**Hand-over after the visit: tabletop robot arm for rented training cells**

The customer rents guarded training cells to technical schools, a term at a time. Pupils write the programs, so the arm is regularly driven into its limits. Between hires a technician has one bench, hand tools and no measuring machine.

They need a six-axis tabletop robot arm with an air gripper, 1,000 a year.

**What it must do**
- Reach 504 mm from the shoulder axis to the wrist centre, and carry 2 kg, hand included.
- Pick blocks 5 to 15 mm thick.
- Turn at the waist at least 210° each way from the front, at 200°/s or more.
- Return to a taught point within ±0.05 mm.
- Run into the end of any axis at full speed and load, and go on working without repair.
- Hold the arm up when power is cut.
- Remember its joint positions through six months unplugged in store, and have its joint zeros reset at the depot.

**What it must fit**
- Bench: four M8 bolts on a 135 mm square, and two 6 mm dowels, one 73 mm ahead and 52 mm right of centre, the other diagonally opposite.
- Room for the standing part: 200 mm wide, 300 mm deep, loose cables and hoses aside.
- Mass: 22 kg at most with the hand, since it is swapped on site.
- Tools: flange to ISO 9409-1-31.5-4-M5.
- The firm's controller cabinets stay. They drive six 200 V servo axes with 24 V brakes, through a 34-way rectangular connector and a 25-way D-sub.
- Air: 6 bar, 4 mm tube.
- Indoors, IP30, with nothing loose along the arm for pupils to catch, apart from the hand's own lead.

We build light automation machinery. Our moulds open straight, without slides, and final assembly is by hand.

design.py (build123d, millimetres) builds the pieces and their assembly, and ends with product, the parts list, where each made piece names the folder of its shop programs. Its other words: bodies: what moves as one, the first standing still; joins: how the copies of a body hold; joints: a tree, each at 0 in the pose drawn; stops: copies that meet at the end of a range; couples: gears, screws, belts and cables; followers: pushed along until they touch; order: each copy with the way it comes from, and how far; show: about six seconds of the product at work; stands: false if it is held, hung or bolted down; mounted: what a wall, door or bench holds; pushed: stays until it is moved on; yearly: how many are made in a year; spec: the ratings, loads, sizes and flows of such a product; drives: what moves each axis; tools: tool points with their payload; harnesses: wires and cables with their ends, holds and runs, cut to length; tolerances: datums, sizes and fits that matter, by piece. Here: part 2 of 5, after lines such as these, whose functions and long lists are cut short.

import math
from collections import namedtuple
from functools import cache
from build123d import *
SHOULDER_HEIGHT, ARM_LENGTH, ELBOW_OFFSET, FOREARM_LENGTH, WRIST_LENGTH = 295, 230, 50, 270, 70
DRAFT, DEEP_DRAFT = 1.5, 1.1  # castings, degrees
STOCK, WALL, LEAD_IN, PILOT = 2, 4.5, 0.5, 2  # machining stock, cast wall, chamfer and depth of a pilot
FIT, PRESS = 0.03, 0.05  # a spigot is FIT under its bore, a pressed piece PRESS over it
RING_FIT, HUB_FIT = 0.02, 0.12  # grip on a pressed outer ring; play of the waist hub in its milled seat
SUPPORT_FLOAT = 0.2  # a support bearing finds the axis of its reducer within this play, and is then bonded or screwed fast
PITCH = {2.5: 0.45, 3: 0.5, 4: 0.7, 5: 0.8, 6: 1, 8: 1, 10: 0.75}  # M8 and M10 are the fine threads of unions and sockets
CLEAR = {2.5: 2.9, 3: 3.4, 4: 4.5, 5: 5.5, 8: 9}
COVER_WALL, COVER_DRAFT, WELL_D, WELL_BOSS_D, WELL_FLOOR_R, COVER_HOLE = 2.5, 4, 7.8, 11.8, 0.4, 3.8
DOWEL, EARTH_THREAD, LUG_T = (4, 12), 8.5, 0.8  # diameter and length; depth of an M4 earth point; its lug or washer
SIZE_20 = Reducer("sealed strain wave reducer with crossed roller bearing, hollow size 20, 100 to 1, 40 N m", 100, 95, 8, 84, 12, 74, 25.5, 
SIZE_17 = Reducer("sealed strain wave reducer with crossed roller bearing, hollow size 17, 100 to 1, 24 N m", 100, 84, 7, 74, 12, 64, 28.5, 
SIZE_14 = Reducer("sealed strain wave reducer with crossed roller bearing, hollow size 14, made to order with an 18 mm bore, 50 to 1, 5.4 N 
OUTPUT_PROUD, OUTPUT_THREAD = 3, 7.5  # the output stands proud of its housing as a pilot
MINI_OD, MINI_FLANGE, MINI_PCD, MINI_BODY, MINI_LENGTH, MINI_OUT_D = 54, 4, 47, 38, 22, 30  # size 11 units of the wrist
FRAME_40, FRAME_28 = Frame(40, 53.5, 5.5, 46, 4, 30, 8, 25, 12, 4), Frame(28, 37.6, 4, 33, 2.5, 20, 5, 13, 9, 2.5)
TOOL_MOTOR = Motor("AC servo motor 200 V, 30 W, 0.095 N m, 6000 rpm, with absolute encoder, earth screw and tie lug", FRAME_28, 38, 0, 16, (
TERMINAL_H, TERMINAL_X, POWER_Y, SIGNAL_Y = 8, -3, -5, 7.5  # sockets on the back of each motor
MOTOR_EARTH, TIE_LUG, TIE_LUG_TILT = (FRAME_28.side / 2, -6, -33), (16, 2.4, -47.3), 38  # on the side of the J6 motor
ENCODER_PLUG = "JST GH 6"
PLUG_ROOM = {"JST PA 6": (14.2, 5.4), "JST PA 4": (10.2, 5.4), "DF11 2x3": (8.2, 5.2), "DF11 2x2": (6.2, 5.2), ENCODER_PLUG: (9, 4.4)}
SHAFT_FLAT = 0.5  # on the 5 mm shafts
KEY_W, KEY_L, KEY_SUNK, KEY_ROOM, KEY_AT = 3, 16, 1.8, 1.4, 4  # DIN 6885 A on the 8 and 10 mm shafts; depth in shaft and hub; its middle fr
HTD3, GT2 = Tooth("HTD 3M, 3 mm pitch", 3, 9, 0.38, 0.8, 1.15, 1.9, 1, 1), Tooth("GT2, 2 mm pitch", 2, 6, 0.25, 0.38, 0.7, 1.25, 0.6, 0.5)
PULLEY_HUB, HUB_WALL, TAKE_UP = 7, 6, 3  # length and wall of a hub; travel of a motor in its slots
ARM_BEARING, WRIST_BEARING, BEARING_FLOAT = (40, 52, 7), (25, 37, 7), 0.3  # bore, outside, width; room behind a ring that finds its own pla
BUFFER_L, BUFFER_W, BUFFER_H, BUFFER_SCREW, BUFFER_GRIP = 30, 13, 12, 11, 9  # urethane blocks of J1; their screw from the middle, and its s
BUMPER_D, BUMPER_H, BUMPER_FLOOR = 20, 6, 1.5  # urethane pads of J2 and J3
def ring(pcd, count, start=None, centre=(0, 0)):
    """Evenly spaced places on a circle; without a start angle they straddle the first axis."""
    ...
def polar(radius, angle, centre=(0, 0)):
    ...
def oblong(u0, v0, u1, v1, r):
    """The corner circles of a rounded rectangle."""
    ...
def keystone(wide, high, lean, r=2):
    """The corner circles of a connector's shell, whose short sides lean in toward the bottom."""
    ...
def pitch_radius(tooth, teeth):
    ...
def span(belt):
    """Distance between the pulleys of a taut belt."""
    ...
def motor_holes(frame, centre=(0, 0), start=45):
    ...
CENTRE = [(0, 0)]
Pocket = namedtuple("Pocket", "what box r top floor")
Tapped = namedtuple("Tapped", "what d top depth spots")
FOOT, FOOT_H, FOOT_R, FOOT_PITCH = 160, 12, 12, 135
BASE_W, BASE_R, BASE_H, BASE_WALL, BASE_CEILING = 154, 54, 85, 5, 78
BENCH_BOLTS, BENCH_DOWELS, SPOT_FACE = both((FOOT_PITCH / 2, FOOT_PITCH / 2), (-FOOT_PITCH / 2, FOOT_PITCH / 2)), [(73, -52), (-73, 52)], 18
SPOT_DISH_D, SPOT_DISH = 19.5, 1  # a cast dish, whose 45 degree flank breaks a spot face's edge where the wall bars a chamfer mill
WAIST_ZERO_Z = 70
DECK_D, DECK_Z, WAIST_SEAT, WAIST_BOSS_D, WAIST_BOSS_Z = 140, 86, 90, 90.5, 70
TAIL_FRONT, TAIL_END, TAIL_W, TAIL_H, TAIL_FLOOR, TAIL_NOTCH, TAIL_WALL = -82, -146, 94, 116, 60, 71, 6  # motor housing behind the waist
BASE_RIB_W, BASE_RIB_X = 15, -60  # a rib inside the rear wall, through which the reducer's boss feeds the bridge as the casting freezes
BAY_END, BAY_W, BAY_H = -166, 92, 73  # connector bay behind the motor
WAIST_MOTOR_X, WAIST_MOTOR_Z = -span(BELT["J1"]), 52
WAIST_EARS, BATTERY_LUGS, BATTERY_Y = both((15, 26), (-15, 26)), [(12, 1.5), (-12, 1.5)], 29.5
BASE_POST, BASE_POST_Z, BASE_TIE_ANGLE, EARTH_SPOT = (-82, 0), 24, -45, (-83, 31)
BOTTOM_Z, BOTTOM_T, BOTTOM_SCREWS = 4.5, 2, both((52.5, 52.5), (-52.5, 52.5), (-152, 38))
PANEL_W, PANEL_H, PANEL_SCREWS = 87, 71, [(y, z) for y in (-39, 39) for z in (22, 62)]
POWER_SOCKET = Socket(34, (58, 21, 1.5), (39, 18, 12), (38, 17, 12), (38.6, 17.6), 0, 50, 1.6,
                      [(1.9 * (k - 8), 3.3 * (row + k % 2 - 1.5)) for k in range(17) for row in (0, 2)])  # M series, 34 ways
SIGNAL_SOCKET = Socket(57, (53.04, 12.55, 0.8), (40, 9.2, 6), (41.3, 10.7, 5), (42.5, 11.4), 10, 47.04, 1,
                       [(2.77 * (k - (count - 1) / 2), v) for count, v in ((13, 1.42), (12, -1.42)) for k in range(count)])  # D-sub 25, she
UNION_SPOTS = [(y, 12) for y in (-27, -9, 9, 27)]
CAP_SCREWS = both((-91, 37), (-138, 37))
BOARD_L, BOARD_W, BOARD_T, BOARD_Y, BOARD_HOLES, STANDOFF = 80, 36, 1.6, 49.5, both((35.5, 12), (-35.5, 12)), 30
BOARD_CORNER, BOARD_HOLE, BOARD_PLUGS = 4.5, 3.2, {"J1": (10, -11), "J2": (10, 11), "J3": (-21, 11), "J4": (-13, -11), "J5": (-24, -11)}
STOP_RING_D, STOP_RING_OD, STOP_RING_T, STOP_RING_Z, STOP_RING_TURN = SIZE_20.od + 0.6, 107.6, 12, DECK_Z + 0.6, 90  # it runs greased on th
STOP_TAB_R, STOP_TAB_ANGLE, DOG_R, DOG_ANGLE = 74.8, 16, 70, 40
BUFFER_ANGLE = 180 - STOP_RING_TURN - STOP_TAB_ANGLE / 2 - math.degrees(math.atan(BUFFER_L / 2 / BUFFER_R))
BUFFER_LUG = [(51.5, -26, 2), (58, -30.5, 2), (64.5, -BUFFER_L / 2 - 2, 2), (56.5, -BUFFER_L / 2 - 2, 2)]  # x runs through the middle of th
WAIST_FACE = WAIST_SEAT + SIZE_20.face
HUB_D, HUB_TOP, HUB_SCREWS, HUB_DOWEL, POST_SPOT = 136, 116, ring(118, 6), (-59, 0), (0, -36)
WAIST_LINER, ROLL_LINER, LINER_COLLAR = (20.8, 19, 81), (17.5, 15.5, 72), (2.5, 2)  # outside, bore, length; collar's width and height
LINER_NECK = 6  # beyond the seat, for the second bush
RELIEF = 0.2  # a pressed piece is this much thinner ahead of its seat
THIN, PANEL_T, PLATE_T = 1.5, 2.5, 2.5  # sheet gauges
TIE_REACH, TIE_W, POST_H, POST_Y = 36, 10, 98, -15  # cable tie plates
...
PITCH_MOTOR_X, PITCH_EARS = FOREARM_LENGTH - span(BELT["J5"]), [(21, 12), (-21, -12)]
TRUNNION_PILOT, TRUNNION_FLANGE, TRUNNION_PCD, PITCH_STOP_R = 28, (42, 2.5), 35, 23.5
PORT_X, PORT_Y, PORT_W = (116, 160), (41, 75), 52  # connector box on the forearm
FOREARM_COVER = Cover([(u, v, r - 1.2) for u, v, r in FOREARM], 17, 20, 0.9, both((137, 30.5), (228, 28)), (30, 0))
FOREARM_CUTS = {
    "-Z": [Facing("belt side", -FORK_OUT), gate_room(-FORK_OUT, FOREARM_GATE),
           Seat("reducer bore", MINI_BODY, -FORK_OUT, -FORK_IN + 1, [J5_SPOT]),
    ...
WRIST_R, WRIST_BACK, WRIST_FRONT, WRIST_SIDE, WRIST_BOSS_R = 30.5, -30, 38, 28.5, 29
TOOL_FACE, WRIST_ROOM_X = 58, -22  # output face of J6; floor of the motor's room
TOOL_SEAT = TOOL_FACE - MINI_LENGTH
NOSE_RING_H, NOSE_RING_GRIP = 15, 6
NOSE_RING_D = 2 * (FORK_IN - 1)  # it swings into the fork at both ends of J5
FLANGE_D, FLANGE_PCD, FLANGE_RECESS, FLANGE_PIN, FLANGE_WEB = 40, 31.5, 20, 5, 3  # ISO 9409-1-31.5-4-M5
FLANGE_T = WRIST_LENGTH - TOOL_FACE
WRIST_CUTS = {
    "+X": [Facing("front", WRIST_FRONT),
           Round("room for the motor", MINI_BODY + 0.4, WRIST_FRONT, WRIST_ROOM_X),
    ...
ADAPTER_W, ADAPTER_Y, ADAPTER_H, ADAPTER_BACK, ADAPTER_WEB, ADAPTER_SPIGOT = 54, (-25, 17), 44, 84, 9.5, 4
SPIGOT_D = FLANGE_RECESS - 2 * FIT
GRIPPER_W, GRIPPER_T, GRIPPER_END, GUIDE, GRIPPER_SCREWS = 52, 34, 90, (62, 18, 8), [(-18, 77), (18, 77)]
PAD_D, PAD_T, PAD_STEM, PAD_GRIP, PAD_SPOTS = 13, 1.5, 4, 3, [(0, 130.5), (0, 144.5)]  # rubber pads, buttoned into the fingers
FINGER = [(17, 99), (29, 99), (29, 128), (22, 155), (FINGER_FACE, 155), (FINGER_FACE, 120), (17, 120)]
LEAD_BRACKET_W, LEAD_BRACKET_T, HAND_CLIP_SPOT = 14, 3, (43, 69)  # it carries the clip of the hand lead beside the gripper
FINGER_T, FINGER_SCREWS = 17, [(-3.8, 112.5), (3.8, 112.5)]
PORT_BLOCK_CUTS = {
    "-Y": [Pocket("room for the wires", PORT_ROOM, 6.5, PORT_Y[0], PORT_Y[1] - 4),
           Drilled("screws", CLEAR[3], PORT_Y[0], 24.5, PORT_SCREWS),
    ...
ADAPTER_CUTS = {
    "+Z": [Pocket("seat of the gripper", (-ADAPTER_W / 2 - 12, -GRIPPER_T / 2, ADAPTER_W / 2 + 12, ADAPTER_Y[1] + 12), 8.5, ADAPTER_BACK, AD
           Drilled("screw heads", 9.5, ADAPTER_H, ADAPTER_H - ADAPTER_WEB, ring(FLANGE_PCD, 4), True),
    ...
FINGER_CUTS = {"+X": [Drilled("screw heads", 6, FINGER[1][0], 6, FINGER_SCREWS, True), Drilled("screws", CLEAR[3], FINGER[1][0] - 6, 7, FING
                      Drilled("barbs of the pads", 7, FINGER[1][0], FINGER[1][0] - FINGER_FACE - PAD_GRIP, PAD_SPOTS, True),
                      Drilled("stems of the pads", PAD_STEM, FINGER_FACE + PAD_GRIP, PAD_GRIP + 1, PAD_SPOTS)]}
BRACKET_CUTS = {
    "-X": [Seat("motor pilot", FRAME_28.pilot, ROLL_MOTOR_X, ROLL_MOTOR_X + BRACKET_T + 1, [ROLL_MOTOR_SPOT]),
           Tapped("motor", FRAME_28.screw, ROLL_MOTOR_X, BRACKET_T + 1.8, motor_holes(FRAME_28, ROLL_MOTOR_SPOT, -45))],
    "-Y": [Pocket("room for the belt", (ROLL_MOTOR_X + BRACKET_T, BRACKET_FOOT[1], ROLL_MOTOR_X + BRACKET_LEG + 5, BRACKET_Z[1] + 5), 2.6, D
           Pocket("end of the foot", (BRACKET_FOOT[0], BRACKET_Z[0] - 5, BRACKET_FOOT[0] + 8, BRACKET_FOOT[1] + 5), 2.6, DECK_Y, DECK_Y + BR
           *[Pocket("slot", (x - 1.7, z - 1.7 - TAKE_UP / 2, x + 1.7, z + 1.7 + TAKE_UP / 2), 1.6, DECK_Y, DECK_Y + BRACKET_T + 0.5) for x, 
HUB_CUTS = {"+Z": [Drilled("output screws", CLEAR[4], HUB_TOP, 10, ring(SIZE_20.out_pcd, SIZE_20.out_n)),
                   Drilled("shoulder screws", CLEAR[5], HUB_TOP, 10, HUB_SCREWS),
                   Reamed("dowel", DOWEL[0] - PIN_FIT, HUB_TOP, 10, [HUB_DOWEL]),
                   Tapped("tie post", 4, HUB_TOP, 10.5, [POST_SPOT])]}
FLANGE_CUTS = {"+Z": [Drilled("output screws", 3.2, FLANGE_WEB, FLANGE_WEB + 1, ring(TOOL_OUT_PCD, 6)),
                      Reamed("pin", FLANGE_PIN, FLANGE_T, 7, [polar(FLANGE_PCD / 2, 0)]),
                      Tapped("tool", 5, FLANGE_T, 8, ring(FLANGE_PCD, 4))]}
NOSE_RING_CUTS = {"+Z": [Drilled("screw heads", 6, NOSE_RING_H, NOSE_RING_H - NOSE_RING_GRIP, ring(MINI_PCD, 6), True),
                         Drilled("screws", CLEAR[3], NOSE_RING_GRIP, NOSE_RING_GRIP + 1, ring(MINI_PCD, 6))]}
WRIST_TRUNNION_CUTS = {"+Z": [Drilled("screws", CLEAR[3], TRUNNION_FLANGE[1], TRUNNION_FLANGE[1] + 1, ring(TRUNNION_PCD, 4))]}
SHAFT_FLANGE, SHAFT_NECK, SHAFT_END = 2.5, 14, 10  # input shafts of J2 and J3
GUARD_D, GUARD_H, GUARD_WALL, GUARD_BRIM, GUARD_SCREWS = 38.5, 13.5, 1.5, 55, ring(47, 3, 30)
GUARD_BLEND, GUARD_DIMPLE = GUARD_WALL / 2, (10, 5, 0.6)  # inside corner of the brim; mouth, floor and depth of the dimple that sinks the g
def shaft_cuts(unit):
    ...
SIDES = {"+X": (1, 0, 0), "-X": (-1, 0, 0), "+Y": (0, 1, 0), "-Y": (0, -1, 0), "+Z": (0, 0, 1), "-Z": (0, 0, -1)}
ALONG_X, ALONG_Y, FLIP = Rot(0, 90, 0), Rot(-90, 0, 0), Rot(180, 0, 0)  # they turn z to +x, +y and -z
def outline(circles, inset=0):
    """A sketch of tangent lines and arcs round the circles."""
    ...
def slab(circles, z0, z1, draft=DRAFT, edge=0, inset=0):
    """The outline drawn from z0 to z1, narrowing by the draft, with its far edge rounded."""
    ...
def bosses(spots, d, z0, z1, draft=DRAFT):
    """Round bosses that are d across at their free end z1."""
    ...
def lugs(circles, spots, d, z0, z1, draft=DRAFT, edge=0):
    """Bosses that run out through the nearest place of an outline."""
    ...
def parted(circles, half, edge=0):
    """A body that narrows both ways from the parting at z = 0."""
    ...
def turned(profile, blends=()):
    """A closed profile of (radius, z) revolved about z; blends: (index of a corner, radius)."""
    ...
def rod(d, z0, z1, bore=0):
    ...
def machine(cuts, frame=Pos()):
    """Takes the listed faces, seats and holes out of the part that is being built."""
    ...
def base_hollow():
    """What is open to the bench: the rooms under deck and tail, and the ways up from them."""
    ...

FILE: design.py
@cache
def base_casting():
    rooms, ways = base_hollow()
    with BuildPart() as base:
        add(slab(oblong(-FOOT / 2, -FOOT / 2, FOOT / 2, FOOT / 2, FOOT_R), -STOCK, FOOT_H, edge=2))
        add([slab([(*spot, SPOT_DISH_D / 2)], FOOT_H, FOOT_H - SPOT_DISH, 45) for spot in BENCH_BOLTS], mode=Mode.SUBTRACT)
        add(slab(BASE_PLAN, -STOCK, BASE_H, edge=4))
        add(slab(oblong(TAIL_END - STOCK - 1, -TAIL_W / 2, TAIL_FRONT + 1.5, TAIL_W / 2, 8), -STOCK, TAIL_H + STOCK))
        add(slab(oblong(-100, -TAIL_W / 2 + 1, -55, TAIL_W / 2 - 1, 8), -STOCK, TAIL_FLOOR + 4, edge=4))  # bridge over the belt
        fillet(base.edges(Select.NEW), 3)
        add(slab(oblong(BAY_END - STOCK - 1, -BAY_W / 2, TAIL_END + 20, BAY_W / 2, 4), -STOCK, BAY_H, edge=1.5))
        add(bosses(CENTRE, DECK_D, BASE_H - 1, DECK_Z))
        add(bosses(CENTRE, STOP_RING_OD - 3, BASE_H, STOP_RING_Z + 1.5) + bosses(CENTRE, WAIST_BOSS_D + 3, BASE_H, WAIST_SEAT + STOCK))
        fillet(base.edges(Select.NEW), 1.5)
        lug = Rot(0, 0, BUFFER_ANGLE) * slab(BUFFER_LUG, BASE_H, DECK_Z + BUFFER_H, edge=0.8)
        add([lug, lug.mirror(Plane.XZ)])
        fillet(base.edges(Select.NEW), 0.8)
        add(rooms + [slab(TAIL_CAP.circles, TAIL_H + STOCK, TAIL_FLOOR, DEEP_DRAFT, inset=4)], mode=Mode.SUBTRACT)
        add(bosses(CENTRE, WAIST_BOSS_D + 2, BASE_CEILING + 1, WAIST_BOSS_Z) + bosses([BASE_POST], 10, WAIST_MOTOR_Z - 1, BASE_POST_Z - STOCK))
        fillet(base.edges(Select.NEW), 2)
        add([slab(oblong(3 - BASE_W / 2, -BASE_RIB_W / 2, front, BASE_RIB_W / 2, 3), BASE_CEILING + 1, under)
             for front, under in ((BASE_RIB_X, WAIST_MOTOR_Z - STOCK), (-SIZE_20.body / 2, WAIST_BOSS_Z))])
        add([lug & slab(BASE_PLAN, -STOCK, BASE_H, inset=2) for lug in lugs(BASE_PLAN, BOTTOM_SCREWS[:4], 9, BASE_CEILING + 1, BOTTOM_Z - STOCK)])
        add(bosses([(0, BASE_SIDE + BASE_WALL + 1)], 9, BASE_CEILING + 1, WAIST_ZERO_Z - 6))
        add(bosses(CAP_SCREWS, 8, TAIL_FLOOR - 1, TAIL_H + STOCK, DEEP_DRAFT))
        add(ways, mode=Mode.SUBTRACT)
    return base.part


def make_base():
    with BuildPart() as base:
        add(base_casting())
        machine(BASE_CUTS)
    return base.part


def neck(inset, y0, y1):
    u, v, bulge = NECK_DEPTH / 2 - NECK_R - 1, NECK_W / 2 - NECK_R, NECK_DEPTH / 2 - 30
    return ALONG_Y * slab([(-u, -v, NECK_R), (u, -v, NECK_R), (bulge, 0, 30), (u, v, NECK_R), (-u, v, NECK_R), (-bulge, 0, 30)], y0, y1, 0, inset=inset)


def barrel_prints(unit):
    """The core's two ends in a joint's barrel."""
    step, end = OUTPUT_Z + unit.face - STOCK, BARREL_FACE + 20
    return [slab([(0, 0, unit.od / 2 - STOCK + 0.5)], step, -end), rod(unit.body - 2 * STOCK, step - 1, 0), slab([(0, 0, ARM_BEARING[0] / 2 - STOCK)], 30, end)]


@cache
def shoulder_skin():
    with BuildPart() as skin:
        add(ALONG_Y * turned([(0, SKIRT[0][1] - STOCK - 6), (SKIRT[0][0], SKIRT[0][1] - STOCK), *SKIRT[1:]], [(2, 24), (3, 10)]))
        add(neck(0, SKIRT[-1][1] - 7, SHOULDER_HEIGHT))
        fillet(skin.edges(Select.NEW), 8)
        add(parted([(0, SHOULDER_HEIGHT, SHOULDER_R)], BARREL_FACE + STOCK))
        fillet(skin.edges(Select.NEW), 4)
    return skin.part


def sector(inner, outer, angle):
    """Part of a ring, with its middle on +x."""
    with BuildSketch() as sketch:
        Circle(outer)
        Circle(inner, mode=Mode.SUBTRACT)
        Polygon((0, 0), polar(2 * outer, -angle / 2), polar(2 * outer, angle / 2), align=None, mode=Mode.INTERSECT)
    return sketch.face()


@cache
def shoulder_cores():
    with BuildPart() as core:
        add(ALONG_Y * turned([(0, 60), (SKIRT_ROOM[0][0], 63), *SKIRT_ROOM[1:]], [(2, 5), (7, 3), (8, 4), (9, 6)]))
        extrude(Plane.XZ.offset(-HUB_TOP) * sector(DOG_R, SKIRT[0][0], DOG_ANGLE), HUB_TOP - SKIRT[0][1] + STOCK, dir=SIDES["-Y"], mode=Mode.SUBTRACT)  # the dog of the J1 stop
        add(neck(WALL, SKIRT[1][1], SHOULDER_HEIGHT - SHOULDER_R))
        fillet(core.edges(Select.NEW), 6)  # the trunk turns up into the neck over this edge
        add(neck(WALL, SHOULDER_HEIGHT - 70, SHOULDER_HEIGHT - 30) - Pos(0, SHOULDER_HEIGHT) * rod(2 * SHOULDER_R - 3, -NECK_W, NECK_W))  # up to the barrel's wall
        add([slab(oblong(x, ANVIL_Y - 5, x + 20, SHOULDER_HEIGHT, 8), -NECK_W, NECK_W, 0) for x in (ANVIL_X, -ANVIL_X - 20)], mode=Mode.SUBTRACT)
        add(slab([(0, SHOULDER_HEIGHT, SHOULDER_R - 2 * WALL)], *BARREL_ROOM, 0, edge=3))
        add(slab(oblong(-ANVIL_X, SHOULDER_HEIGHT - 70, ANVIL_X, SHOULDER_HEIGHT, 5), BARREL_ROOM[0] + 1, 25, 0))
        add(slab(oblong(-22, SHOULDER_HEIGHT - 70, 22, SHOULDER_HEIGHT, 5), 0, 30, 0))
        add([Pos(0, SHOULDER_HEIGHT) * end for end in barrel_prints(SIZE_20)])
        add(bosses([NECK_EARTH], 10, NECK_W / 2, NECK_EARTH_Z - STOCK), mode=Mode.SUBTRACT)
    return [core.part]


def make_shoulder():
    with BuildPart() as shoulder:
        add(shoulder_skin())
        add(shoulder_cores(), mode=Mode.SUBTRACT)
        machine(SHOULDER_CUTS)
    return shoulder.part


def cheek_tray(way, inner):
    """One side of the upper arm: a floor, and a rim with bosses for the cover."""
    rim = way * (CHEEK_RIM + STOCK)
    with BuildPart() as tray:
        add(slab(CHEEK, way * inner, rim, inset=-0.4))
        add(slab(CHEEK, rim, way * CHEEK_FLOOR, edge=2, inset=4), mode=Mode.SUBTRACT)
        add([lug & slab(CHEEK, way * inner, rim, inset=2) for lug in lugs(CHEEK, ARM_COVER.screws, 9, way * (CHEEK_FLOOR - 1), rim)])
    return tray.part


@cache
def upper_arm_casting():
    top, floor, pad = CHEEK_IN + STOCK, 1 - CHEEK_FLOOR, -CHEEK_PAD - STOCK
    with BuildPart() as arm:
        add(slab(ARM_BOX, -CHEEK_IN, top, DEEP_DRAFT))
        add(slab(ARM_ROOM, top, -CHEEK_IN, DEEP_DRAFT, inset=-1.2), mode=Mode.SUBTRACT)
        add([lug & slab(ARM_BOX, -CHEEK_IN, top, DEEP_DRAFT, inset=1) for lug in lugs(ARM_BOX, ARM_BOLTS, 10, -CHEEK_IN, top, DEEP_DRAFT) + lugs(ARM_BOX, ARM_DOWELS, 8, -CHEEK_IN, top, DEEP_DRAFT)])
        add(cheek_tray(-1, CHEEK_IN))
        add(bosses(CENTRE, 57, floor, pad) + bosses([J3_SPOT], 51, floor, pad) + [slab(oblong(52, -23.5, 188, 23.5, 6), floor, pad)])
        add([slab(oblong(x - 23, -21.5, x + 23, 21.5, 4), pad - 1, -CHEEK_IN) for x in ARM_MOTORS], mode=Mode.SUBTRACT)
        add(bosses(CENTRE + [J3_SPOT], 24, pad - 1, 1 - CHEEK_IN), mode=Mode.SUBTRACT)
    return arm.part


def make_upper_arm():
    with BuildPart() as arm:
        add(upper_arm_casting())
        machine(UPPER_ARM_CUTS)
        for stop in STOPS.values():
            machine(stop_cuts(stop), stop_frame(stop))
    return arm.part


@cache
def arm_cheek_casting():
    floor, inner = CHEEK_FLOOR - 1, CHEEK_IN - STOCK
    with BuildPart() as cheek:
        add(cheek_tray(1, inner))
        add(bosses(CENTRE + [J3_SPOT], 81, floor, BEARING_BOSS))
        add(bosses(ARM_TIES + [ARM_EARTH], 11, floor, CHEEK_RIM + STOCK) + bosses(ARM_BOLTS, 13, floor, CHEEK_PAD))
        add(slab(oblong(ARM_MOTORS[0] - 24, -22, ARM_MOTORS[1] + 24, 22, 5), CHEEK_RIM, inner - 1), mode=Mode.SUBTRACT)
        add(bosses(CENTRE + [J3_SPOT], 41, CHEEK_RIM, inner - 1), mode=Mode.SUBTRACT)
    return cheek.part


def make_arm_cheek():
    with BuildPart() as cheek:
        add(arm_cheek_casting())
        machine(ARM_CHEEK_CUTS)
    return cheek.part


@cache
def elbow_skin():
    back, front = NOSE_X[0], NOSE_X[1] + STOCK
    with BuildPart() as skin:
        add(ALONG_Y * slab(HOOD.circles, DECK_Y - 10, DECK_Y + 10, 0))
        add(parted(DECK, 60), mode=Mode.INTERSECT)  # the deck that carries the hood
        add(parted(ELBOW_BODY, ELBOW_SIDE))
        add([slab([(0, 0, ELBOW_R - 1.2)], way * (ELBOW_SIDE - 1), way * (BARREL_FACE + STOCK)) for way in (1, -1)])
        add(Pos(0, ELBOW_OFFSET) * ALONG_X * turned([(0, back - 12), (NOSE_NECK, back - 11), (NOSE_NECK, back), (NOSE_R, back + 0.3), (NOSE_R, front), (0, front + 1)], [(3, 2)]))
    return skin.part


@cache
def elbow_cores():
    on_axis = Pos(0, ELBOW_OFFSET) * ALONG_X
    with BuildPart() as core:
        add(slab([(0, 0, ELBOW_R - 5), (44, 28, 6), (44, 80, 6), (-35, 80, 6)], *BARREL_ROOM, 0))
        add(slab(oblong(-52, 40, -20, 86, 6), *BARREL_ROOM, 0))  # room for the trunk to turn onto the J4 axis
        add(slab(oblong(41, -40, 80, 19, 9), -20, 40, 0), mode=Mode.SUBTRACT)
        add(barrel_prints(SIZE_17))
        add([on_axis * rod(SIZE_14.body + 4, 36, ROLL_SEAT - 12), on_axis * rod(45, BELT_ROOM_X, 40)])
        add(on_axis * turned([(0, 40), (SIZE_14.body / 2 - STOCK, 40), (SIZE_14.body / 2 - STOCK, ROLL_SEAT + STOCK), (35.5, ROLL_SEAT + STOCK), (35.5, 104), (0, 105)]))
        add(slab(oblong(BELT_ROOM_X, 44, 48, 84, 4), BELT_ROOM_Z, 0, 0))  # way for the belt
        add(slab(ELBOW_POCKET, 0, BELT_ROOM_Z, 0, edge=2))
    return [core.part]


def make_elbow():
    with BuildPart() as elbow:
        add(elbow_skin())
        add(elbow_cores(), mode=Mode.SUBTRACT)
        machine(ELBOW_CUTS)
    return elbow.part


@cache
def forearm_skin():
    start = ROOT[0][1] - STOCK
    with BuildPart() as skin:
        add(parted(FOREARM, FORK_OUT + STOCK))
        add(ALONG_X * turned([(0, start - 1.2), (ROOT[0][0], start), *ROOT[1:], (0, ROOT[-1][1])], [(2, 40), (3, 60)]))
        fillet(skin.edges(Select.NEW), 2)
        add(parted(oblong(PORT_X[0] - 1.5, 10, PORT_X[1] + 1.5, PORT_Y[0] + STOCK + 0.5, 3), PORT_W / 2 + 1))
        fillet(skin.edges(Select.NEW), 2)
    return skin.part


@cache
def forearm_cores():
    x, out = PITCH_MOTOR_X, FORK_OUT + 20
    throat = [(150, -45, 10), (THROAT_X - 16, -25, 16), (THROAT_X - 16, 25, 16), (150, 45, 10), (60, 0, 60)]
    with BuildPart() as room:
        add(slab(FOREARM, -FOREARM_ROOM, FOREARM_ROOM, 0, inset=WALL + 0.5))
        add(slab(throat, -out, out, 0, inset=WALL + 0.5), mode=Mode.INTERSECT)
        add(slab(oblong(*FORK_RIB, FOREARM_LENGTH, out, 4), -out, out, 0), mode=Mode.SUBTRACT)
        add(ALONG_X * turned([(0, ROOT_FLOOR + STOCK), (34, ROOT_FLOOR + STOCK), (30, 135), (0, 135)], [(1, 4)]))
        add([slab(oblong(*FOREARM_WINDOW, 14), 30, out), slab(oblong(x - 17, -15.5, x + 17, 15.5, 4), -30, -out)])
    with BuildPart() as gap:
        add(parted(oblong(170, -58, FOREARM_LENGTH + 55, 58, 6), FORK_IN))
        add(slab(throat, -out, out, 0), mode=Mode.SUBTRACT)
        add([slab([(*J5_SPOT, MINI_BODY / 2 - STOCK)], -20, -out), slab([(*J5_SPOT, TRUNNION_PILOT / 2 - STOCK)], 20, out)])
    return [room.part, gap.part]


def make_forearm():
    with BuildPart() as forearm:
        add(forearm_skin())
        add(forearm_cores(), mode=Mode.SUBTRACT)
        machine(FOREARM_CUTS)
    return forearm.part


@cache
def wrist_skin():
    front = WRIST_FRONT + STOCK
    with BuildPart() as skin:
        add(ALONG_X * turned([(0, WRIST_BACK - 1), (WRIST_R, WRIST_BACK), (WRIST_R, front), (0, front + 1)], [(1, 18)]))
        add(parted([(0, 0, WRIST_BOSS_R)], WRIST_SIDE + STOCK + 0.5))
        fillet(skin.edges(Select.NEW), 2)
    return skin.part


@cache
def wrist_cores():
    r = MINI_BODY / 2 - STOCK
    with BuildPart() as core:
        add(ALONG_X * turned([(0, WRIST_ROOM_X + STOCK), (r, WRIST_ROOM_X + STOCK), (r, WRIST_FRONT + 25), (0, WRIST_FRONT + 26)], [(1, 3)]))
        add(slab([(0, 0, r - STOCK)], 0, WRIST_SIDE + 20))
    return [core.part]


def make_wrist():
    with BuildPart() as wrist:
        add(wrist_skin())
        add(wrist_cores(), mode=Mode.SUBTRACT)
        machine(WRIST_CUTS)
    return wrist.part


# ================================================================ moulded covers (rim on z = 0)
def dome(cover, wall=0):
    """The crowned body of a cover or, with a wall, the room inside it."""
    high, wide = cover.height - wall, cover.edge - wall
    with BuildPart() as body:
        sections = []
        for t in (0, 0.03, 0.07, 0.13, 0.21, 0.3, 0.4, 0.5, 0.62, 0.75, 0.88, 1):
            a, b, c = (1 - t) ** 2, 2 * cover.fullness * t * (1 - t), t * t
            inset = wall + (b * high * math.tan(math.radians(COVER_DRAFT)) + c * wide) / (a + b + c)
            rise = (b * 0.97 + c) / (a + b + c)
            circles = [(x + lean * rise ** 2, y, r) for (x, y, r), lean in zip(cover.circles, cover.lean)]
            sections.append(Pos(0, 0, rise * high) * outline(circles, inset))
        loft(sections)
    return body.solid()


def cover_outside(cover):
    with BuildPart() as outside:
        add(dome(cover))
        add(lugs(cover.circles, cover.screws, WELL_D, cover.height + 1, COVER_WALL, edge=WELL_FLOOR_R), mode=Mode.SUBTRACT)  # recesses for the screws
        with Locations(*cover.screws):
            Cylinder(COVER_HOLE / 2, 4 * COVER_WALL, mode=Mode.SUBTRACT)
    return outside.part


def cover_inside(cover):
    with BuildPart() as inside:
        add(dome(cover, COVER_WALL))
        add(lugs(cover.circles, cover.screws, cover.boss, cover.height + 1, -1), mode=Mode.SUBTRACT)
        fillet(inside.edges(Select.NEW).filter_by_position(Axis.Z, 1, cover.height), cover.blend)
    return inside.part


def shell(cover):
    with BuildPart() as moulding:
        add(cover_outside(cover))
        add(cover_inside(cover), mode=Mode.SUBTRACT)
    return moulding.part


def other_hand(cover):
    return cover._replace(circles=[(x, -y, r) for x, y, r in cover.circles[::-1]], screws=[(x, -y) for x, y in cover.screws], lean=cover.lean[::-1])


def make_arm_cable_cover():
    return shell(ARM_COVER)


def make_arm_belt_cover():
    return shell(other_hand(ARM_COVER))


def make_forearm_cover():
    return shell(FOREARM_COVER)


def hood_arch():
    """The opening in the hood's front wall, over the neck of the nose."""
    return Pos(0, 0, ELBOW_OFFSET - DECK_Y) * ALONG_X * rod(2 * NOSE_NECK + 4, NOSE_X[0] - 20, NOSE_X[0])


def make_elbow_hood():
    with BuildPart() as hood:
        add(shell(other_hand(HOOD)))
        add(hood_arch(), mode=Mode.SUBTRACT)
    return hood.part


def make_tail_cap():
    return shell(TAIL_CAP)


def guard_dimple(top):
    mouth, floor, deep = GUARD_DIMPLE
    return turned([(0, top - deep), (floor / 2, top - deep), (mouth / 2, top), (0, top)])


def guard_outside():
    with BuildPart() as outside:
        add(slab([(0, 0, GUARD_BRIM / 2)], 0, GUARD_WALL))
        add(slab([(0, 0, GUARD_D / 2)], 0, GUARD_H, edge=2.5))
        fillet(outside.edges(Select.NEW), GUARD_BLEND)
        add(guard_dimple(GUARD_H), mode=Mode.SUBTRACT)
        with Locations(*GUARD_SCREWS):
            Cylinder(CLEAR[3] / 2, 4 * GUARD_WALL, mode=Mode.SUBTRACT)
    return outside.part


def guard_inside():
    with BuildPart() as inside:
        add(rod(GUARD_BRIM, -1, 0))
        add(slab([(0, 0, GUARD_D / 2)], 0, GUARD_H - GUARD_WALL, edge=1, inset=GUARD_WALL))
        fillet(inside.edges().filter_by(GeomType.CIRCLE).filter_by_position(Axis.Z, -0.1, 0.1).sort_by(SortBy.RADIUS)[0], GUARD_BLEND + GUARD_WALL)
        add(guard_dimple(GUARD_H - GUARD_WALL), mode=Mode.SUBTRACT)
    return inside.part


def make_input_guard():
    with BuildPart() as guard:
        add(guard_outside())
        add(guard_inside(), mode=Mode.SUBTRACT)
    return guard.part


# ================================================================ turned pieces
# Each outside and each bore is a list of steps (diameter, z from, z to), rising along z.
HUB_RIM = (STOP_RING_Z + STOP_RING_T + 1, WAIST_FACE - PILOT)  # it hangs over the stop ring and keeps it on its track
WAIST_HUB = ([(STOP_RING_OD - 2, *HUB_RIM), (HUB_D - HUB_FIT, WAIST_FACE - PILOT, HUB_TOP)],
             [(STOP_RING_D + 2, *HUB_RIM), (SIZE_20.out_d, WAIST_FACE - PILOT, WAIST_FACE), (SIZE_20.shaft + 3, WAIST_FACE, WAIST_FACE + 1.5), (WAIST_LINER[0], WAIST_FACE + 1.5, HUB_TOP)])
TRUNNION_COLLAR = CHEEK_IN - BARREL_FACE
TRUNNION = ([(ARM_BEARING[0] + PRESS, BARREL_ROOM[1] - BARREL_FACE, 0), (ARM_BEARING[0] + 4, 0, TRUNNION_COLLAR), (ARM_BEARING[0] + 0.01, TRUNNION_COLLAR, TRUNNION_COLLAR + ARM_BEARING[2])],
            [(TRUNNION_BORE, BARREL_ROOM[1] - BARREL_FACE, TRUNNION_COLLAR + ARM_BEARING[2])])
JOURNAL = WRIST_SIDE - FORK_OUT
WRIST_TRUNNION = ([(WRIST_BEARING[0] - 0.01, JOURNAL - WRIST_BEARING[2], JOURNAL + 0.4), (TRUNNION_PILOT - SUPPORT_FLOAT, JOURNAL + 0.4, 0), (TRUNNION_FLANGE[0], 0, TRUNNION_FLANGE[1])],
                  [(WRIST_BEARING[0] - 4, JOURNAL - WRIST_BEARING[2], TRUNNION_FLANGE[1])])
NOSE_SKIRT = WRIST_FRONT + 0.4 - TOOL_SEAT - MINI_FLANGE
NOSE_RING = [(NOSE_RING_D, NOSE_SKIRT, 9), (NOSE_RING_D - 2, 9, NOSE_RING_H)], [(MINI_OD + 0.1, NOSE_SKIRT, 0), (MINI_BODY + 0.4, 0, NOSE_RING_H)]
TOOL_FLANGE = [(FLANGE_D, -PILOT, FLANGE_T)], [(MINI_OUT_D, -PILOT, 0), (8, 0, FLANGE_WEB), (FLANGE_RECESS, FLANGE_WEB, FLANGE_T)]
PULLEY_SEAT = CHEEK_PAD + FRAME_40.belt_at - HTD3.width / 2 - 0.5 - HTD3.rim + OUTPUT_Z  # from an output face to its pulley


def liner_steps(outside, bore, length):
    thin, (wide, high) = outside - RELIEF, LINER_COLLAR
    return [(thin, -length, -5), (outside + PRESS, -5, 0), (outside + 2 * wide, 0, high), (thin, high, LINER_NECK)], [(bore, -length, LINER_NECK)]


def shaft_steps(unit):
    seat = unit.face + PULLEY_SEAT
    return [(unit.in_d, -unit.tail - SHAFT_FLANGE, -unit.tail), (unit.bore - FIT, -unit.tail, unit.face), (SHAFT_NECK, unit.face, seat), (SHAFT_END - FIT, seat, seat + 12 + PULLEY_HUB)], []


def edge_break(steps):
    outside, bore = steps
    return 0.2 if bore and outside[0][0] - bore[0][0] < 3 else LEAD_IN


def contour(steps, size, inside=False):
    """The steps as points (radius, z), with every outer corner chamfered."""
    way, points = -1 if inside else 1, []
    for k, (d, z0, z1) in enumerate(steps):
        r = d / 2
        low = k == 0 or way * (d - steps[k - 1][0]) > 2 * size
        high = k == len(steps) - 1 or way * (d - steps[k + 1][0]) > 2 * size
        ramp = 4 * size if k and 0 < way * (d - steps[k - 1][0]) <= 2 * size else 0  # lead-in of a press seat
        points += [(r - way * size, z0), (r, z0 + size)] if low else [(r, z0 + ramp)]
        points += [(r, z1 - size), (r - way * size, z1)] if high else [(r, z1)]
    return points


def stepped(steps, cuts={}):
    outside, bore = steps
    inner = contour(bore, edge_break(steps), True) or [(0, outside[0][1]), (0, outside[-1][2])]
    with BuildPart() as part:
        add(turned(contour(outside, edge_break(steps)) + inner[::-1]))
        machine(cuts)
    return part.part


def keyway(shaft, middle):
    return {"+X": [Pocket("keyway", (-KEY_W / 2, middle - KEY_L / 2, KEY_W / 2, middle + KEY_L / 2), KEY_W / 2 - 0.1, shaft / 2, shaft / 2 - KEY_SUNK)]}


def shaft_keyway(unit):
    return keyway(SHAFT_END, unit.face + PULLEY_SEAT + pulley_half(HTD3) + KEY_AT)


def make_waist_hub():
    return stepped(WAIST_HUB, HUB_CUTS)


def make_waist_liner():
    return stepped(liner_steps(*WAIST_LINER))


def make_roll_liner():
    return stepped(liner_steps(*ROLL_LINER))


def make_shoulder_input_shaft():
    return stepped(shaft_steps(SIZE_20), shaft_cuts(SIZE_20) | shaft_keyway(SIZE_20))


def make_elbow_input_shaft():
    return stepped(shaft_steps(SIZE_17), shaft_cuts(SIZE_17) | shaft_keyway(SIZE_17))


def make_trunnion():
    return stepped(TRUNNION)


def make_wrist_trunnion():
    return stepped(WRIST_TRUNNION, WRIST_TRUNNION_CUTS)

def make_nose_ring():
    return stepped(NOSE_RING, NOSE_RING_CUTS)


def make_tool_flange():
    return stepped(TOOL_FLANGE, FLANGE_CUTS)


# ================================================================ milled pieces
def shape(corners, radius):
    """A polygon with rounded corners."""
    with BuildSketch() as sketch:
        Polygon(*corners, align=None)
        fillet(sketch.vertices(), radius)
    return sketch.face()


def port_block_plan():
    return Plane.XZ.offset(-PORT_Y[0]) * outline(oblong(PORT_X[0], -PORT_W / 2, PORT_X[1], PORT_W / 2, 4))


def make_port_block():
    with BuildPart() as block:
        extrude(port_block_plan(), PORT_Y[1] - PORT_Y[0], dir=SIDES["+Y"])
        chamfer(block.faces().sort_by(Axis.Y)[-1].edges(), LEAD_IN)
        machine(PORT_BLOCK_CUTS)
    return block.part


def adapter_plan():
    return outline(oblong(-ADAPTER_W / 2, ADAPTER_Y[0], ADAPTER_W / 2, ADAPTER_Y[1], 3))


def make_gripper_adapter():
    with BuildPart() as adapter:
        extrude(adapter_plan(), ADAPTER_BACK)
        add(rod(SPIGOT_D, -ADAPTER_SPIGOT, 0))
        chamfer(adapter.faces().sort_by(Axis.Z)[0].edges(), LEAD_IN)
        machine(ADAPTER_CUTS)
    return adapter.part


def finger_side():
    return Plane.XZ * shape(FINGER, 3.2)


def make_finger():
    with BuildPart() as finger:
        extrude(finger_side(), FINGER_T / 2, both=True)
        machine(FINGER_CUTS)
    return finger.part


def make_roll_motor_bracket():
    with BuildPart() as bracket:
        with BuildSketch(Plane.XY.offset(BRACKET_Z[0])):
            with Locations((ROLL_MOTOR_X, DECK_Y)):
                Rectangle(BRACKET_LEG, BRACKET_T, align=Align.MIN)
                Rectangle(BRACKET_T, BRACKET_LEG, align=Align.MIN)
        extrude(amount=BRACKET_Z[1] - BRACKET_Z[0])
        machine(BRACKET_CUTS)
    return bracket.part


# ================================================================ sheet pieces
def pierced(face, holes=(), slots=()):
    """A flat with holes and slots along x, each given as (diameter, places)."""
    with BuildSketch() as flat:
        add(face)
        for d, spots in holes:
            with Locations(*spots):
                Circle(d / 2, mode=Mode.SUBTRACT)
        for d, spots in slots:
            with Locations(*spots):
                SlotCenterToCenter(TAKE_UP, d, mode=Mode.SUBTRACT)
    return flat.face()


def sheet(flat, thickness, cuts={}):
    with BuildPart() as part:
        extrude(flat, thickness, dir=SIDES["+Z"])
        machine(cuts)
    return part.part


def motor_threads(frame):
    return {"+Z": [Tapped("motor", frame.screw, frame.plate, frame.plate + 2, motor_holes(frame, start=-45))]}


def eared_flat(frame, ears, screw):
    """A square plate with a slotted ear at two opposite corners."""
    (x, y), half = ears[0], frame.side / 2 + 2
    top, low, end = max(half - 1, y + 1.5 * screw), y - 1.5 * screw, x + TAKE_UP / 2 + 5
    side = [(half, -top), (half, low), (end, low), (end, top)]
    return pierced(shape(side + [(-u, -v) for u, v in side], 2), [(frame.pilot + 0.2, CENTRE)], [(CLEAR[screw], ears)])


def arm_motor_flat():
    return eared_flat(FRAME_40, ARM_EARS, 4)


def wrist_motor_flat():
    return eared_flat(FRAME_28, PITCH_EARS, 3)


def waist_motor_flat():
    side = [(22, 27.5), (18.5, 31), (8, 31), (8, 21.5), (-8, 21.5), (-8, 31), (-18.5, 31), (-22, 27.5)]  # its corners clear those of the milled seat
    return pierced(shape(side + [(-u, -v) for u, v in side], 2), [(FRAME_40.pilot + 0.2, CENTRE)], [(CLEAR[4], WAIST_EARS)])


def bottom_flat():
    with BuildSketch() as flat:
        add(outline(BASE_PLAN, BASE_WALL - 0.8))
        add([outline(oblong(-140, -39.5, -50, 39.5, 6)), outline(oblong(BAY_END + 0.5, 1.2 - TAIL_NOTCH / 2, -100, TAIL_NOTCH / 2 - 1.2, 2))])
        with Locations(*BOTTOM_SCREWS[-2:]):
            Circle(5.8)
    return pierced(flat.face(), [(CLEAR[3], BOTTOM_SCREWS)])


JACK_POSTS = {socket.z: [(way * socket.posts / 2, socket.z) for way in (-1, 1)] for socket in (POWER_SOCKET, SIGNAL_SOCKET)}
PANEL_THREADS = {"+Z": [Tapped("jack posts", 3, PANEL_T, PANEL_T + 2, spots) for spots in JACK_POSTS.values()]}


def connector_flat():
    with BuildSketch() as flat:
        add(outline(oblong(-PANEL_W / 2, 0.5, PANEL_W / 2, PANEL_H, 3)))
        for socket in (POWER_SOCKET, SIGNAL_SOCKET):
            with Locations((0, socket.z)):
                add(outline(keystone(*socket.opening, socket.lean)), mode=Mode.SUBTRACT)
    return pierced(flat.face(), [(CLEAR[3], PANEL_SCREWS), (8.3, UNION_SPOTS)])


def stop_ring_flat():
    with BuildSketch() as flat:
        Circle(STOP_RING_OD / 2)
        add(sector(STOP_RING_D / 2, STOP_TAB_R, STOP_TAB_ANGLE), rotation=180)
        fillet(flat.vertices().group_by(Axis.X)[1], 2)
        fillet(flat.vertices().group_by(Axis.X)[0], 0.5)
    return pierced(flat.face(), [(STOP_RING_D, CENTRE)])


def roll_ring_flat():
    with BuildSketch() as flat:
        Circle(ROLL_RING_OD / 2)
        Circle(ROLL_RING_D / 2, mode=Mode.SUBTRACT)
        with Locations((0, -ROLL_DOG_R)):
            RectangleRounded(ROLL_DOG_W, 8, 0.5, align=(Align.CENTER, Align.MAX))
        fillet(flat.vertices().group_by(Axis.Y)[0], ROLL_DOG_ROOT)
        with Locations((0, -ROLL_TAB_R)):
            Circle(ROLL_TAB_D / 2)
    return flat.face()


def tie_flat(reach=TIE_REACH):
    """A tongue with a waist that keeps the cable tie in place."""
    wide, slim = TIE_W / 2, TIE_W / 2 - 2
    side = [(-6, -wide), (reach - 5, -wide), (reach - 3, -slim), (reach + 3, -slim), (reach + 4.5, -wide), (reach + 7.5, -wide)]
    return pierced(shape(side + [(u, -v) for u, v in side[::-1]], 1), [(CLEAR[4], CENTRE)])


LEAD_BRACKET_THREAD = {"+Z": [Tapped("clip", 4, LEAD_BRACKET_T, LEAD_BRACKET_T + 2, [HAND_CLIP_SPOT])]}


def lead_bracket_flat():
    """A strap under both screws of the gripper, with an ear for the clip."""
    r, (left, right) = LEAD_BRACKET_W / 2, GRIPPER_SCREWS
    return pierced(outline([(*left, r), (right[0], right[1] - 2 * r, -r), (*HAND_CLIP_SPOT, r), (right[0] + r, right[1], r)]), [(CLEAR[5], GRIPPER_SCREWS)])


def make_lead_bracket():
    return sheet(lead_bracket_flat(), LEAD_BRACKET_T, LEAD_BRACKET_THREAD)


def make_arm_motor_plate():
    return sheet(arm_motor_flat(), FRAME_40.plate, motor_threads(FRAME_40))


def make_wrist_motor_plate():
    return sheet(wrist_motor_flat(), FRAME_28.plate, motor_threads(FRAME_28))


def make_waist_motor_plate():
    return sheet(waist_motor_flat(), FRAME_40.plate, motor_threads(FRAME_40))


def make_bottom_plate():
    return sheet(bottom_flat(), BOTTOM_T)


def make_connector_plate():
    return sheet(connector_flat(), PANEL_T, PANEL_THREADS)


def make_stop_ring():
    return sheet(stop_ring_flat(), STOP_RING_T)


def make_roll_stop_ring():
    return sheet(roll_ring_flat(), ROLL_RING_T)


def make_tie_plate():
    return sheet(tie_flat(), THIN)


POST_FOOT = POST_Y - POST_SPOT[1]  # from the screw to the outer face of the upright


def make_tie_post():
    with BuildPart() as post:
        with BuildSketch(Plane.XZ) as side:
            Polygon((-6, 0), (POST_FOOT, 0), (POST_FOOT, 20), (POST_FOOT - PLATE_T, 20), (POST_FOOT - PLATE_T, PLATE_T), (-6, PLATE_T), align=None)
            fillet(side.vertices().sort_by_distance((POST_FOOT - PLATE_T, PLATE_T, 0))[0], PLATE_T)
            fillet(side.vertices().sort_by_distance((POST_FOOT, 0, 0))[0], 2 * PLATE_T)
        extrude(amount=TIE_W / 2, both=True)
        extrude(tie_flat(), 20, dir=SIDES["+Z"], mode=Mode.INTERSECT)
        tongue = Plane((POST_FOOT, 0, 0), x_dir=SIDES["+Z"], z_dir=SIDES["-X"]) * sheet(tie_flat(POST_H), PLATE_T)
        add(tongue.solid().split(Plane.XY.offset(20)))
    return post.part


def board_flat():
    return pierced(outline(oblong(-BOARD_L / 2, -BOARD_W / 2, BOARD_L / 2, BOARD_W / 2, BOARD_CORNER)), [(BOARD_HOLE, BOARD_HOLES)])


def make_battery_board():
    return sheet(board_flat(), BOARD_T)


# ================================================================ bought pieces, to their catalogue sizes
def bored(solids, *holes):
    """Solids less plain holes along z, each given as (diameter, z from, z to, places)."""
    with BuildPart() as part:
        add(solids)
        for d, z0, z1, spots in holes:
            add([Pos(*spot) * rod(d, z0, z1) for spot in spots], mode=Mode.SUBTRACT)
    return part.part


def block(x0, x1, y0, y1, z0, z1):
    return Solid.make_box(x1 - x0, y1 - y0, z1 - z0, Plane((x0, y0, z0)))


def hexagon(flats, z0, z1):
    return Solid.extrude(Face(Wire.make_polygon([(*spot, z0) for spot in ring(flats / math.cos(math.pi / 6), 6)])), (0, 0, z1 - z0))


def threads(d, z0, z1, spots=CENTRE, male=False):
    return [{"male": male, "d": d, "pitch": PITCH[d], "from": [*spot, z0], "to": [*spot, z1]} for spot in spots]


HEADS = {"ISO4762": {2.5: (4.5, 2.5, 2), 3: (5.5, 3, 2.5), 4: (7, 4, 3), 5: (8.5, 5, 4)}, "ISO7380": {3: (5.7, 1.65, 2), 4: (7.6, 2.2, 2.5)}, "ISO7380-2": {3: (6.9, 1.65, 2)}}  # across, high, key
CROWNS = {"ISO4762": [(0.5, 0.9), (0.46, 1)], "ISO7380": [(0.5, 0.2), (0.4, 0.65), (0.23, 1)], "ISO7380-2": [(0.5, 0.4), (0.38, 0.4), (0.3, 0.75), (0.19, 1)]}  # as shares of these


@cache
def make_screw(size):
    standard, thread = size.split(" M")
    d, length = map(float, thread.split("x"))
    across, high, key = HEADS[standard][d]
    crown = [(r * across, z * high) for r, z in CROWNS[standard]]
    with BuildPart() as screw:
        add(turned([(0, -length), (0.38 * d, -length), (d / 2, 0.12 * d - length), (d / 2, 0), (across / 2, 0), *crown, (0, high)]))
        add(hexagon(key, 0.4 * high, high), mode=Mode.SUBTRACT)
    return screw.part


def make_set_screw(d):
    """As long as it is thick."""
    with BuildPart() as screw:
        add(turned([(0, -d), (0.38 * d, -d), (d / 2, -0.88 * d), (d / 2, 0), (0, 0)]))
        add(hexagon(d / 2, -0.4 * d, 0), mode=Mode.SUBTRACT)
    return screw.part


def make_key():
    """It lies on z = 0, along x."""
    with BuildPart() as key:
        with BuildSketch():
            SlotOverall(KEY_L, KEY_W)
        extrude(amount=KEY_W)
    return key.part


def make_earth_washer():
    return bored(rod(9, 0, LUG_T, 4.3))


def make_dowel(d, length):
    return stepped(([(d, 0, length)], []))


def make_reducer_housing(unit):
    """Origin on the seat of the flange, z toward the output."""
    return bored([stepped(([(unit.body, -unit.depth, unit.face - OUTPUT_PROUD)], [])), rod(unit.od, 0, unit.flange)],
                 (3.5, 0, unit.flange, ring(unit.pcd, unit.screws)), (unit.out_d + 0.6, 2, unit.face, CENTRE), (unit.shaft + 0.6, -unit.depth, 2, CENTRE),
                 (3, -unit.depth, OUTPUT_THREAD - unit.depth, GUARD_SCREWS))


def make_reducer_output(unit):
    return bored(stepped(([(unit.out_d, 2.3, unit.face)], [(unit.shaft + 0.6, 2.3, unit.face)])), (unit.out_m, unit.face - OUTPUT_THREAD, unit.face, ring(unit.out_pcd, unit.out_n)))


def make_wave_generator(unit):
    return bored([rod(unit.shaft, -unit.tail, unit.face + 1), rod(unit.in_d, -unit.tail, -unit.depth - 0.4)],
                 (unit.bore, -unit.tail, unit.face + 1, CENTRE), (3, -unit.tail, OUTPUT_THREAD - unit.tail, ring(unit.in_pcd, 6)))


def make_mini_housing(for_motor):
    """Origin on the output face. The J6 unit takes its motor on its back; the J5 unit has an input shaft."""
    back = -MINI_LENGTH
    rear = [(FRAME_28.pilot, back, 0, CENTRE), (FRAME_28.screw, back, back + 5, motor_holes(FRAME_28))] if for_motor else [(FRAME_28.shaft + 0.2, back, 0, CENTRE)]
    return bored([stepped(([(MINI_BODY, back, -PILOT - 0.5)], [])), rod(MINI_OD, back, back + MINI_FLANGE)], (CLEAR[3], back, back + MINI_FLANGE, ring(MINI_PCD, 6)),
                 (MINI_OUT_D + 0.4, -8.3, 0, CENTRE), (28, back + 3.5, 0, CENTRE), *rear)


def make_mini_output(screw, pcd):
    return bored(stepped(([(MINI_OUT_D, -8, 0)], [])), (screw, -6.8, 0, ring(pcd, 6)))


def flatted(d, z0, z1, flat_from, flat_to):
    return rod(d, z0, z1).cut(block(d / 2 - SHAFT_FLAT, d, -d, d, flat_from, flat_to))


def make_mini_wave_generator(for_motor):
    end = -MINI_LENGTH - 9
    with BuildPart() as cam:
        add(rod(27.6, 3.8 - MINI_LENGTH, -8.5))
        if for_motor:
            add(flatted(FRAME_28.shaft + 0.04, -MINI_LENGTH, 0, -MINI_LENGTH, 0), mode=Mode.SUBTRACT)
        else:
            add(flatted(FRAME_28.shaft, end, -10, end, end + 8))
    return cam.part


def motor_section(frame, z0, z1, relieved=True):
    with BuildPart() as part:
        with BuildSketch(Plane.XY.offset(z0)):
            Rectangle(frame.side, frame.side)
            Circle(frame.corner / 2, mode=Mode.INTERSECT)
            if relieved:
                with PolarLocations(frame.pcd / 2 + 3, 2, 45):
                    SlotCenterToCenter(6, 2.1 * frame.screw, mode=Mode.SUBTRACT)
        extrude(amount=z1 - z0)
    return part.part


def make_motor_stator(motor):
    """Origin on the flange, shaft along z."""
    f = motor.frame
    with BuildPart() as stator:
        add([motor_section(f, -motor.stator, -f.flange), motor_section(f, -f.flange, 0, False), rod(f.pilot, 0, PILOT)])
        if motor is TOOL_MOTOR:
            add(Pos(MOTOR_EARTH) * ALONG_X * rod(3, -6.5, 0), mode=Mode.SUBTRACT)
    return bored(stator.part, (CLEAR[f.screw], -f.flange, 0, motor_holes(f)), (0.55 * f.side, 4 - motor.stator, -7, CENTRE), (f.shaft + 0.1, -motor.stator, PILOT, CENTRE))


def make_motor_rotor(motor):
    f, end = motor.frame, -motor.stator - motor.brake - 4
    with BuildPart() as rotor:
        add([rod(f.shaft, end, f.reach) if f is FRAME_40 else flatted(f.shaft, end, f.reach, 3, f.reach), rod(0.55 * f.side - 0.8, 4.3 - motor.stator, -7.3)])
        if f is FRAME_40:
            machine(keyway(f.shaft, f.belt_at + KEY_AT))
    return rotor.part


def make_motor_brake(motor):
    end = -motor.stator - motor.brake
    return bored(motor_section(motor.frame, end, -motor.stator), (motor.frame.shaft + 0.4, end, 0, CENTRE))


def motor_length(motor):
    return motor.stator + motor.brake + motor.encoder


TIE_LUG_AT = Pos(TIE_LUG) * Rot(0, -TIE_LUG_TILT, 0)


def make_motor_encoder(motor):
    end, front = -motor_length(motor), -motor.stator - motor.brake
    with BuildPart() as cap:
        add(motor_section(motor.frame, end, front))
        add([block(TERMINAL_X, 30, -30, 30, end, end + TERMINAL_H), rod(motor.frame.shaft + 0.4, front - 4.5, front)], mode=Mode.SUBTRACT)
        for y, wide, high in ((POWER_Y, *PLUG_ROOM[motor.plug]), (SIGNAL_Y, *PLUG_ROOM[ENCODER_PLUG])):
            with Locations((TERMINAL_X, y, end + TERMINAL_H / 2)):
                Box(9, wide, high, mode=Mode.SUBTRACT)
        if motor is TOOL_MOTOR:
            add(TIE_LUG_AT * block(-8.5, 2, -0.6, 0.6, -1.2, 1.2))
            add(block(8, 10.5, TIE_LUG[1] - 0.6, TIE_LUG[1] + 0.6, end, end + TERMINAL_H))  # the bar that carries the lug
    return cap.part


def pulley_half(tooth):
    return tooth.width / 2 + 0.5 + tooth.rim


def toothed_wheel(tooth, teeth):
    """Teeth and both flanges, centred on the belt."""
    r, face = pitch_radius(tooth, teeth) - tooth.land, tooth.width / 2 + 0.5
    with BuildPart() as wheel:
        with BuildSketch():
            Circle(r)
            with PolarLocations(r, teeth):
                Polygon((0.2, tooth.root / 2 + 0.15), (-tooth.depth - 0.1, tooth.tip / 2 + 0.1), (-tooth.depth - 0.1, -tooth.tip / 2 - 0.1), (0.2, -tooth.root / 2 - 0.15), align=None, mode=Mode.SUBTRACT)
        extrude(amount=face, both=True)
        add([rod(2 * r + 3.5, way * face, way * pulley_half(tooth)) for way in (1, -1)])
    return wheel.part


def set_screws(tooth, shaft):
    """Thread and place of a pulley's set screws. An HTD pulley has two in its hub, on the key and square to it; a small GT2 pulley one among its teeth, on the flat."""
    if tooth is GT2:
        return [(3, Pos(shaft / 2 - SHAFT_FLAT + 3, 0) * ALONG_X)]
    return [(4, Rot(0, 0, angle) * Pos(shaft / 2 + proud + 4, 0, pulley_half(tooth) + PULLEY_HUB / 2) * ALONG_X) for angle, proud in ((0, KEY_W - KEY_SUNK), (90, -FIT / 2))]


def make_pulley(tooth, teeth, bore):
    with BuildPart() as pulley:
        add(toothed_wheel(tooth, teeth))
        if tooth is HTD3:
            add(rod(bore + 2 * HUB_WALL, pulley_half(tooth), pulley_half(tooth) + PULLEY_HUB))
            add(block(0, bore / 2 + KEY_ROOM, -KEY_W / 2, KEY_W / 2, -20, 20), mode=Mode.SUBTRACT)
        add([rod(bore, -20, 20)] + [place * rod(d, -d - 2, 20) for d, place in set_screws(tooth, bore)], mode=Mode.SUBTRACT)
    return pulley.part


def make_hollow_pulley(belt, unit, belt_at, grip):
    """Bolted to the input end of a hollow reducer, which lies on z = 0."""
    with BuildPart() as pulley:
        add([Pos(0, 0, belt_at) * toothed_wheel(belt.tooth, belt.driven), rod(2 * pitch_radius(belt.tooth, belt.driven) - 2, -1.5, belt_at - pulley_half(belt.tooth))])
    return bored(pulley.part, (unit.bore, -2, 40, CENTRE), (unit.in_d, -2, 0, CENTRE), (unit.in_d + 2, grip, 40, CENTRE), (CLEAR[3], 0, grip, ring(unit.in_pcd, 6)))


def make_belt(belt):
    """The driven pulley lies on the origin, the motor's along +x."""
    tooth, between = belt.tooth, span(belt)
    r0, r1 = pitch_radius(tooth, belt.driven), pitch_radius(tooth, belt.driver)
    lean = math.asin((r0 - r1) / between)
    run, wrap = between * math.cos(lean), r1 * (math.pi - 2 * lean)

    def point(s, inward):
        """s along the pitch line, clockwise from the top of the driven pulley."""
        if s < run + wrap / 2:
            angle, centre, r, past = math.pi / 2 - lean - max(s - run, 0) / r1, between, r1, min(s - run, 0)
        elif s < 2 * run + wrap:
            angle, centre, r, past = math.pi / 2 - lean - min(s - run, wrap) / r1, between, r1, max(s - run - wrap, 0)
        else:
            angle, centre, r, past = lean - math.pi / 2 - (s - 2 * run - wrap) / r0, 0, r0, 0
        return centre + (r - inward) * math.cos(angle) + past * math.sin(angle), (r - inward) * math.sin(angle) - past * math.cos(angle)

    form = [(-tooth.root / 2, 0), (-tooth.tip / 2, tooth.depth), (tooth.tip / 2, tooth.depth), (tooth.root / 2, 0)]
    inside = Wire.make_polygon([point((k + 0.5) * tooth.pitch + along, tooth.land + deep) for k in range(belt.teeth) for along, deep in form])
    with BuildPart() as loop:
        extrude(Face(outline([(0, 0, r0), (between, 0, r1)], -tooth.back).outer_wire(), [inside]), tooth.width / 2, both=True)
    return loop.part


def make_bearing_ring(size, outer):
    bore, outside, width = size
    split = bore + 0.32 * (outside - bore)
    return bored(rod(outside, 0, width, split + 0.4) if outer else rod(split, 0, width, bore))


def make_stop_buffer():
    """It lies on z = 0 and is struck on its -x end."""
    with BuildPart() as buffer:
        Box(BUFFER_L, BUFFER_W, BUFFER_H, align=(Align.CENTER, Align.CENTER, Align.MIN))
        chamfer(buffer.edges().filter_by(Axis.Y).group_by(Axis.X)[-1], 0.8)
    return bored(buffer.part, (CLEAR[3], 0, BUFFER_GRIP, [(BUFFER_SCREW, 0)]), (6, BUFFER_GRIP, BUFFER_H, [(BUFFER_SCREW, 0)]))


def make_bumper():
    return bored(turned([(0, 0), (BUMPER_D / 2, 0), (BUMPER_D / 2, BUMPER_H), (0, BUMPER_H)], [(2, 0.5)]), (CLEAR[3], 0, BUMPER_FLOOR, CENTRE), (6.2, BUMPER_FLOOR, BUMPER_H, CENTRE))


def make_finger_pad():
    """Origin on the finger's face, z into the finger."""
    r = PAD_STEM / 2
    return bored(turned([(0, -PAD_T), (PAD_D / 2, -PAD_T), (PAD_D / 2, 0), (r, 0), (r, PAD_GRIP), (r + 0.7, PAD_GRIP), (r - 0.7, PAD_GRIP + 3), (0, PAD_GRIP + 3)], [(1, 0.5)]))


def make_standoff(d, flats, length):
    return bored([hexagon(flats, 0, length), rod(d, -5.5, 0)], (d, max(length - 8, 1), length, CENTRE))


def make_nut(d, flats, high):
    return bored(hexagon(flats, 0, high), (d, 0, high, CENTRE))


HAND_CONTACTS = ring(3.5, 4)


def make_machine_socket(socket):
    """Origin on the outside of the panel. The robot's side has the pins, so that the live cable ends in covered contacts."""
    def body(size, z0, z1, inset=0, lean=socket.lean):
        return slab(keystone(*size[:2], lean), z0, z1, 0, inset=inset)

    seat = socket.flange[2]
    with BuildPart() as part:
        add([body(socket.back, -socket.back[2], 0), body(socket.flange, 0, seat, lean=0), body(socket.shroud, seat, seat + socket.shroud[2])])
        add(body(socket.shroud, seat, seat + socket.shroud[2], 0.5), mode=Mode.SUBTRACT)
        add([Pos(*spot) * rod(socket.pin, seat, seat + socket.shroud[2] - 1) for spot in socket.contacts])
    return bored(part.part, (3.2, 0, seat, ring(socket.posts, 2, 0)))


def make_bulkhead_union():
    return bored([hexagon(10, 0, 3), rod(8, -10, 11)], (2.5, -10, 11, CENTRE), (4, 1, 11, CENTRE), (4, -10, -1, CENTRE))


FITTING_H, ELBOW_FITTING = 14, (11, 17)  # straight fitting; height and reach of an elbow's tube


def make_air_fitting():
    return bored([rod(8, 0, FITTING_H - 2), rod(6, FITTING_H - 2, FITTING_H - 1), rod(8, FITTING_H - 1, FITTING_H), rod(5, -4, 0)], (2.5, -4, 3, CENTRE), (4, 2, FITTING_H, CENTRE))


def make_air_elbow():
    high, reach = ELBOW_FITTING
    with BuildPart() as elbow:
        add([hexagon(8, 0, 4), rod(5, -4, 0), rod(7.5, 4, high), Pos(0, 0, high) * ALONG_X * turned([(0, -5), (4.7, -5), (4.7, reach), (0, reach)], [(1, 2)])])
        add([rod(2.5, -4, high), Pos(0, 0, high) * ALONG_X * rod(4, -2, reach)], mode=Mode.SUBTRACT)
    return elbow.part


def make_hand_socket():
    return bored([stepped(([(14, 0, 6)], [])), rod(10, -8, 0)], (8, 0, 6, CENTRE), (1, -3, 0, HAND_CONTACTS))


HAND_PLUG, HAND_PLUG_DIP = (18, 22), 30  # height and reach of its cable; degrees that it points down toward the clip


def make_hand_plug():
    return bored([rod(8, 0.5, 6), turned([(0, 6), (6, 6), (6, 24), (0, 24)], [(2, 2)]), Pos(0, 0, HAND_PLUG[0]) * ALONG_X * turned([(0, 0), (3.9, 0), (3, HAND_PLUG[1]), (0, HAND_PLUG[1])])])
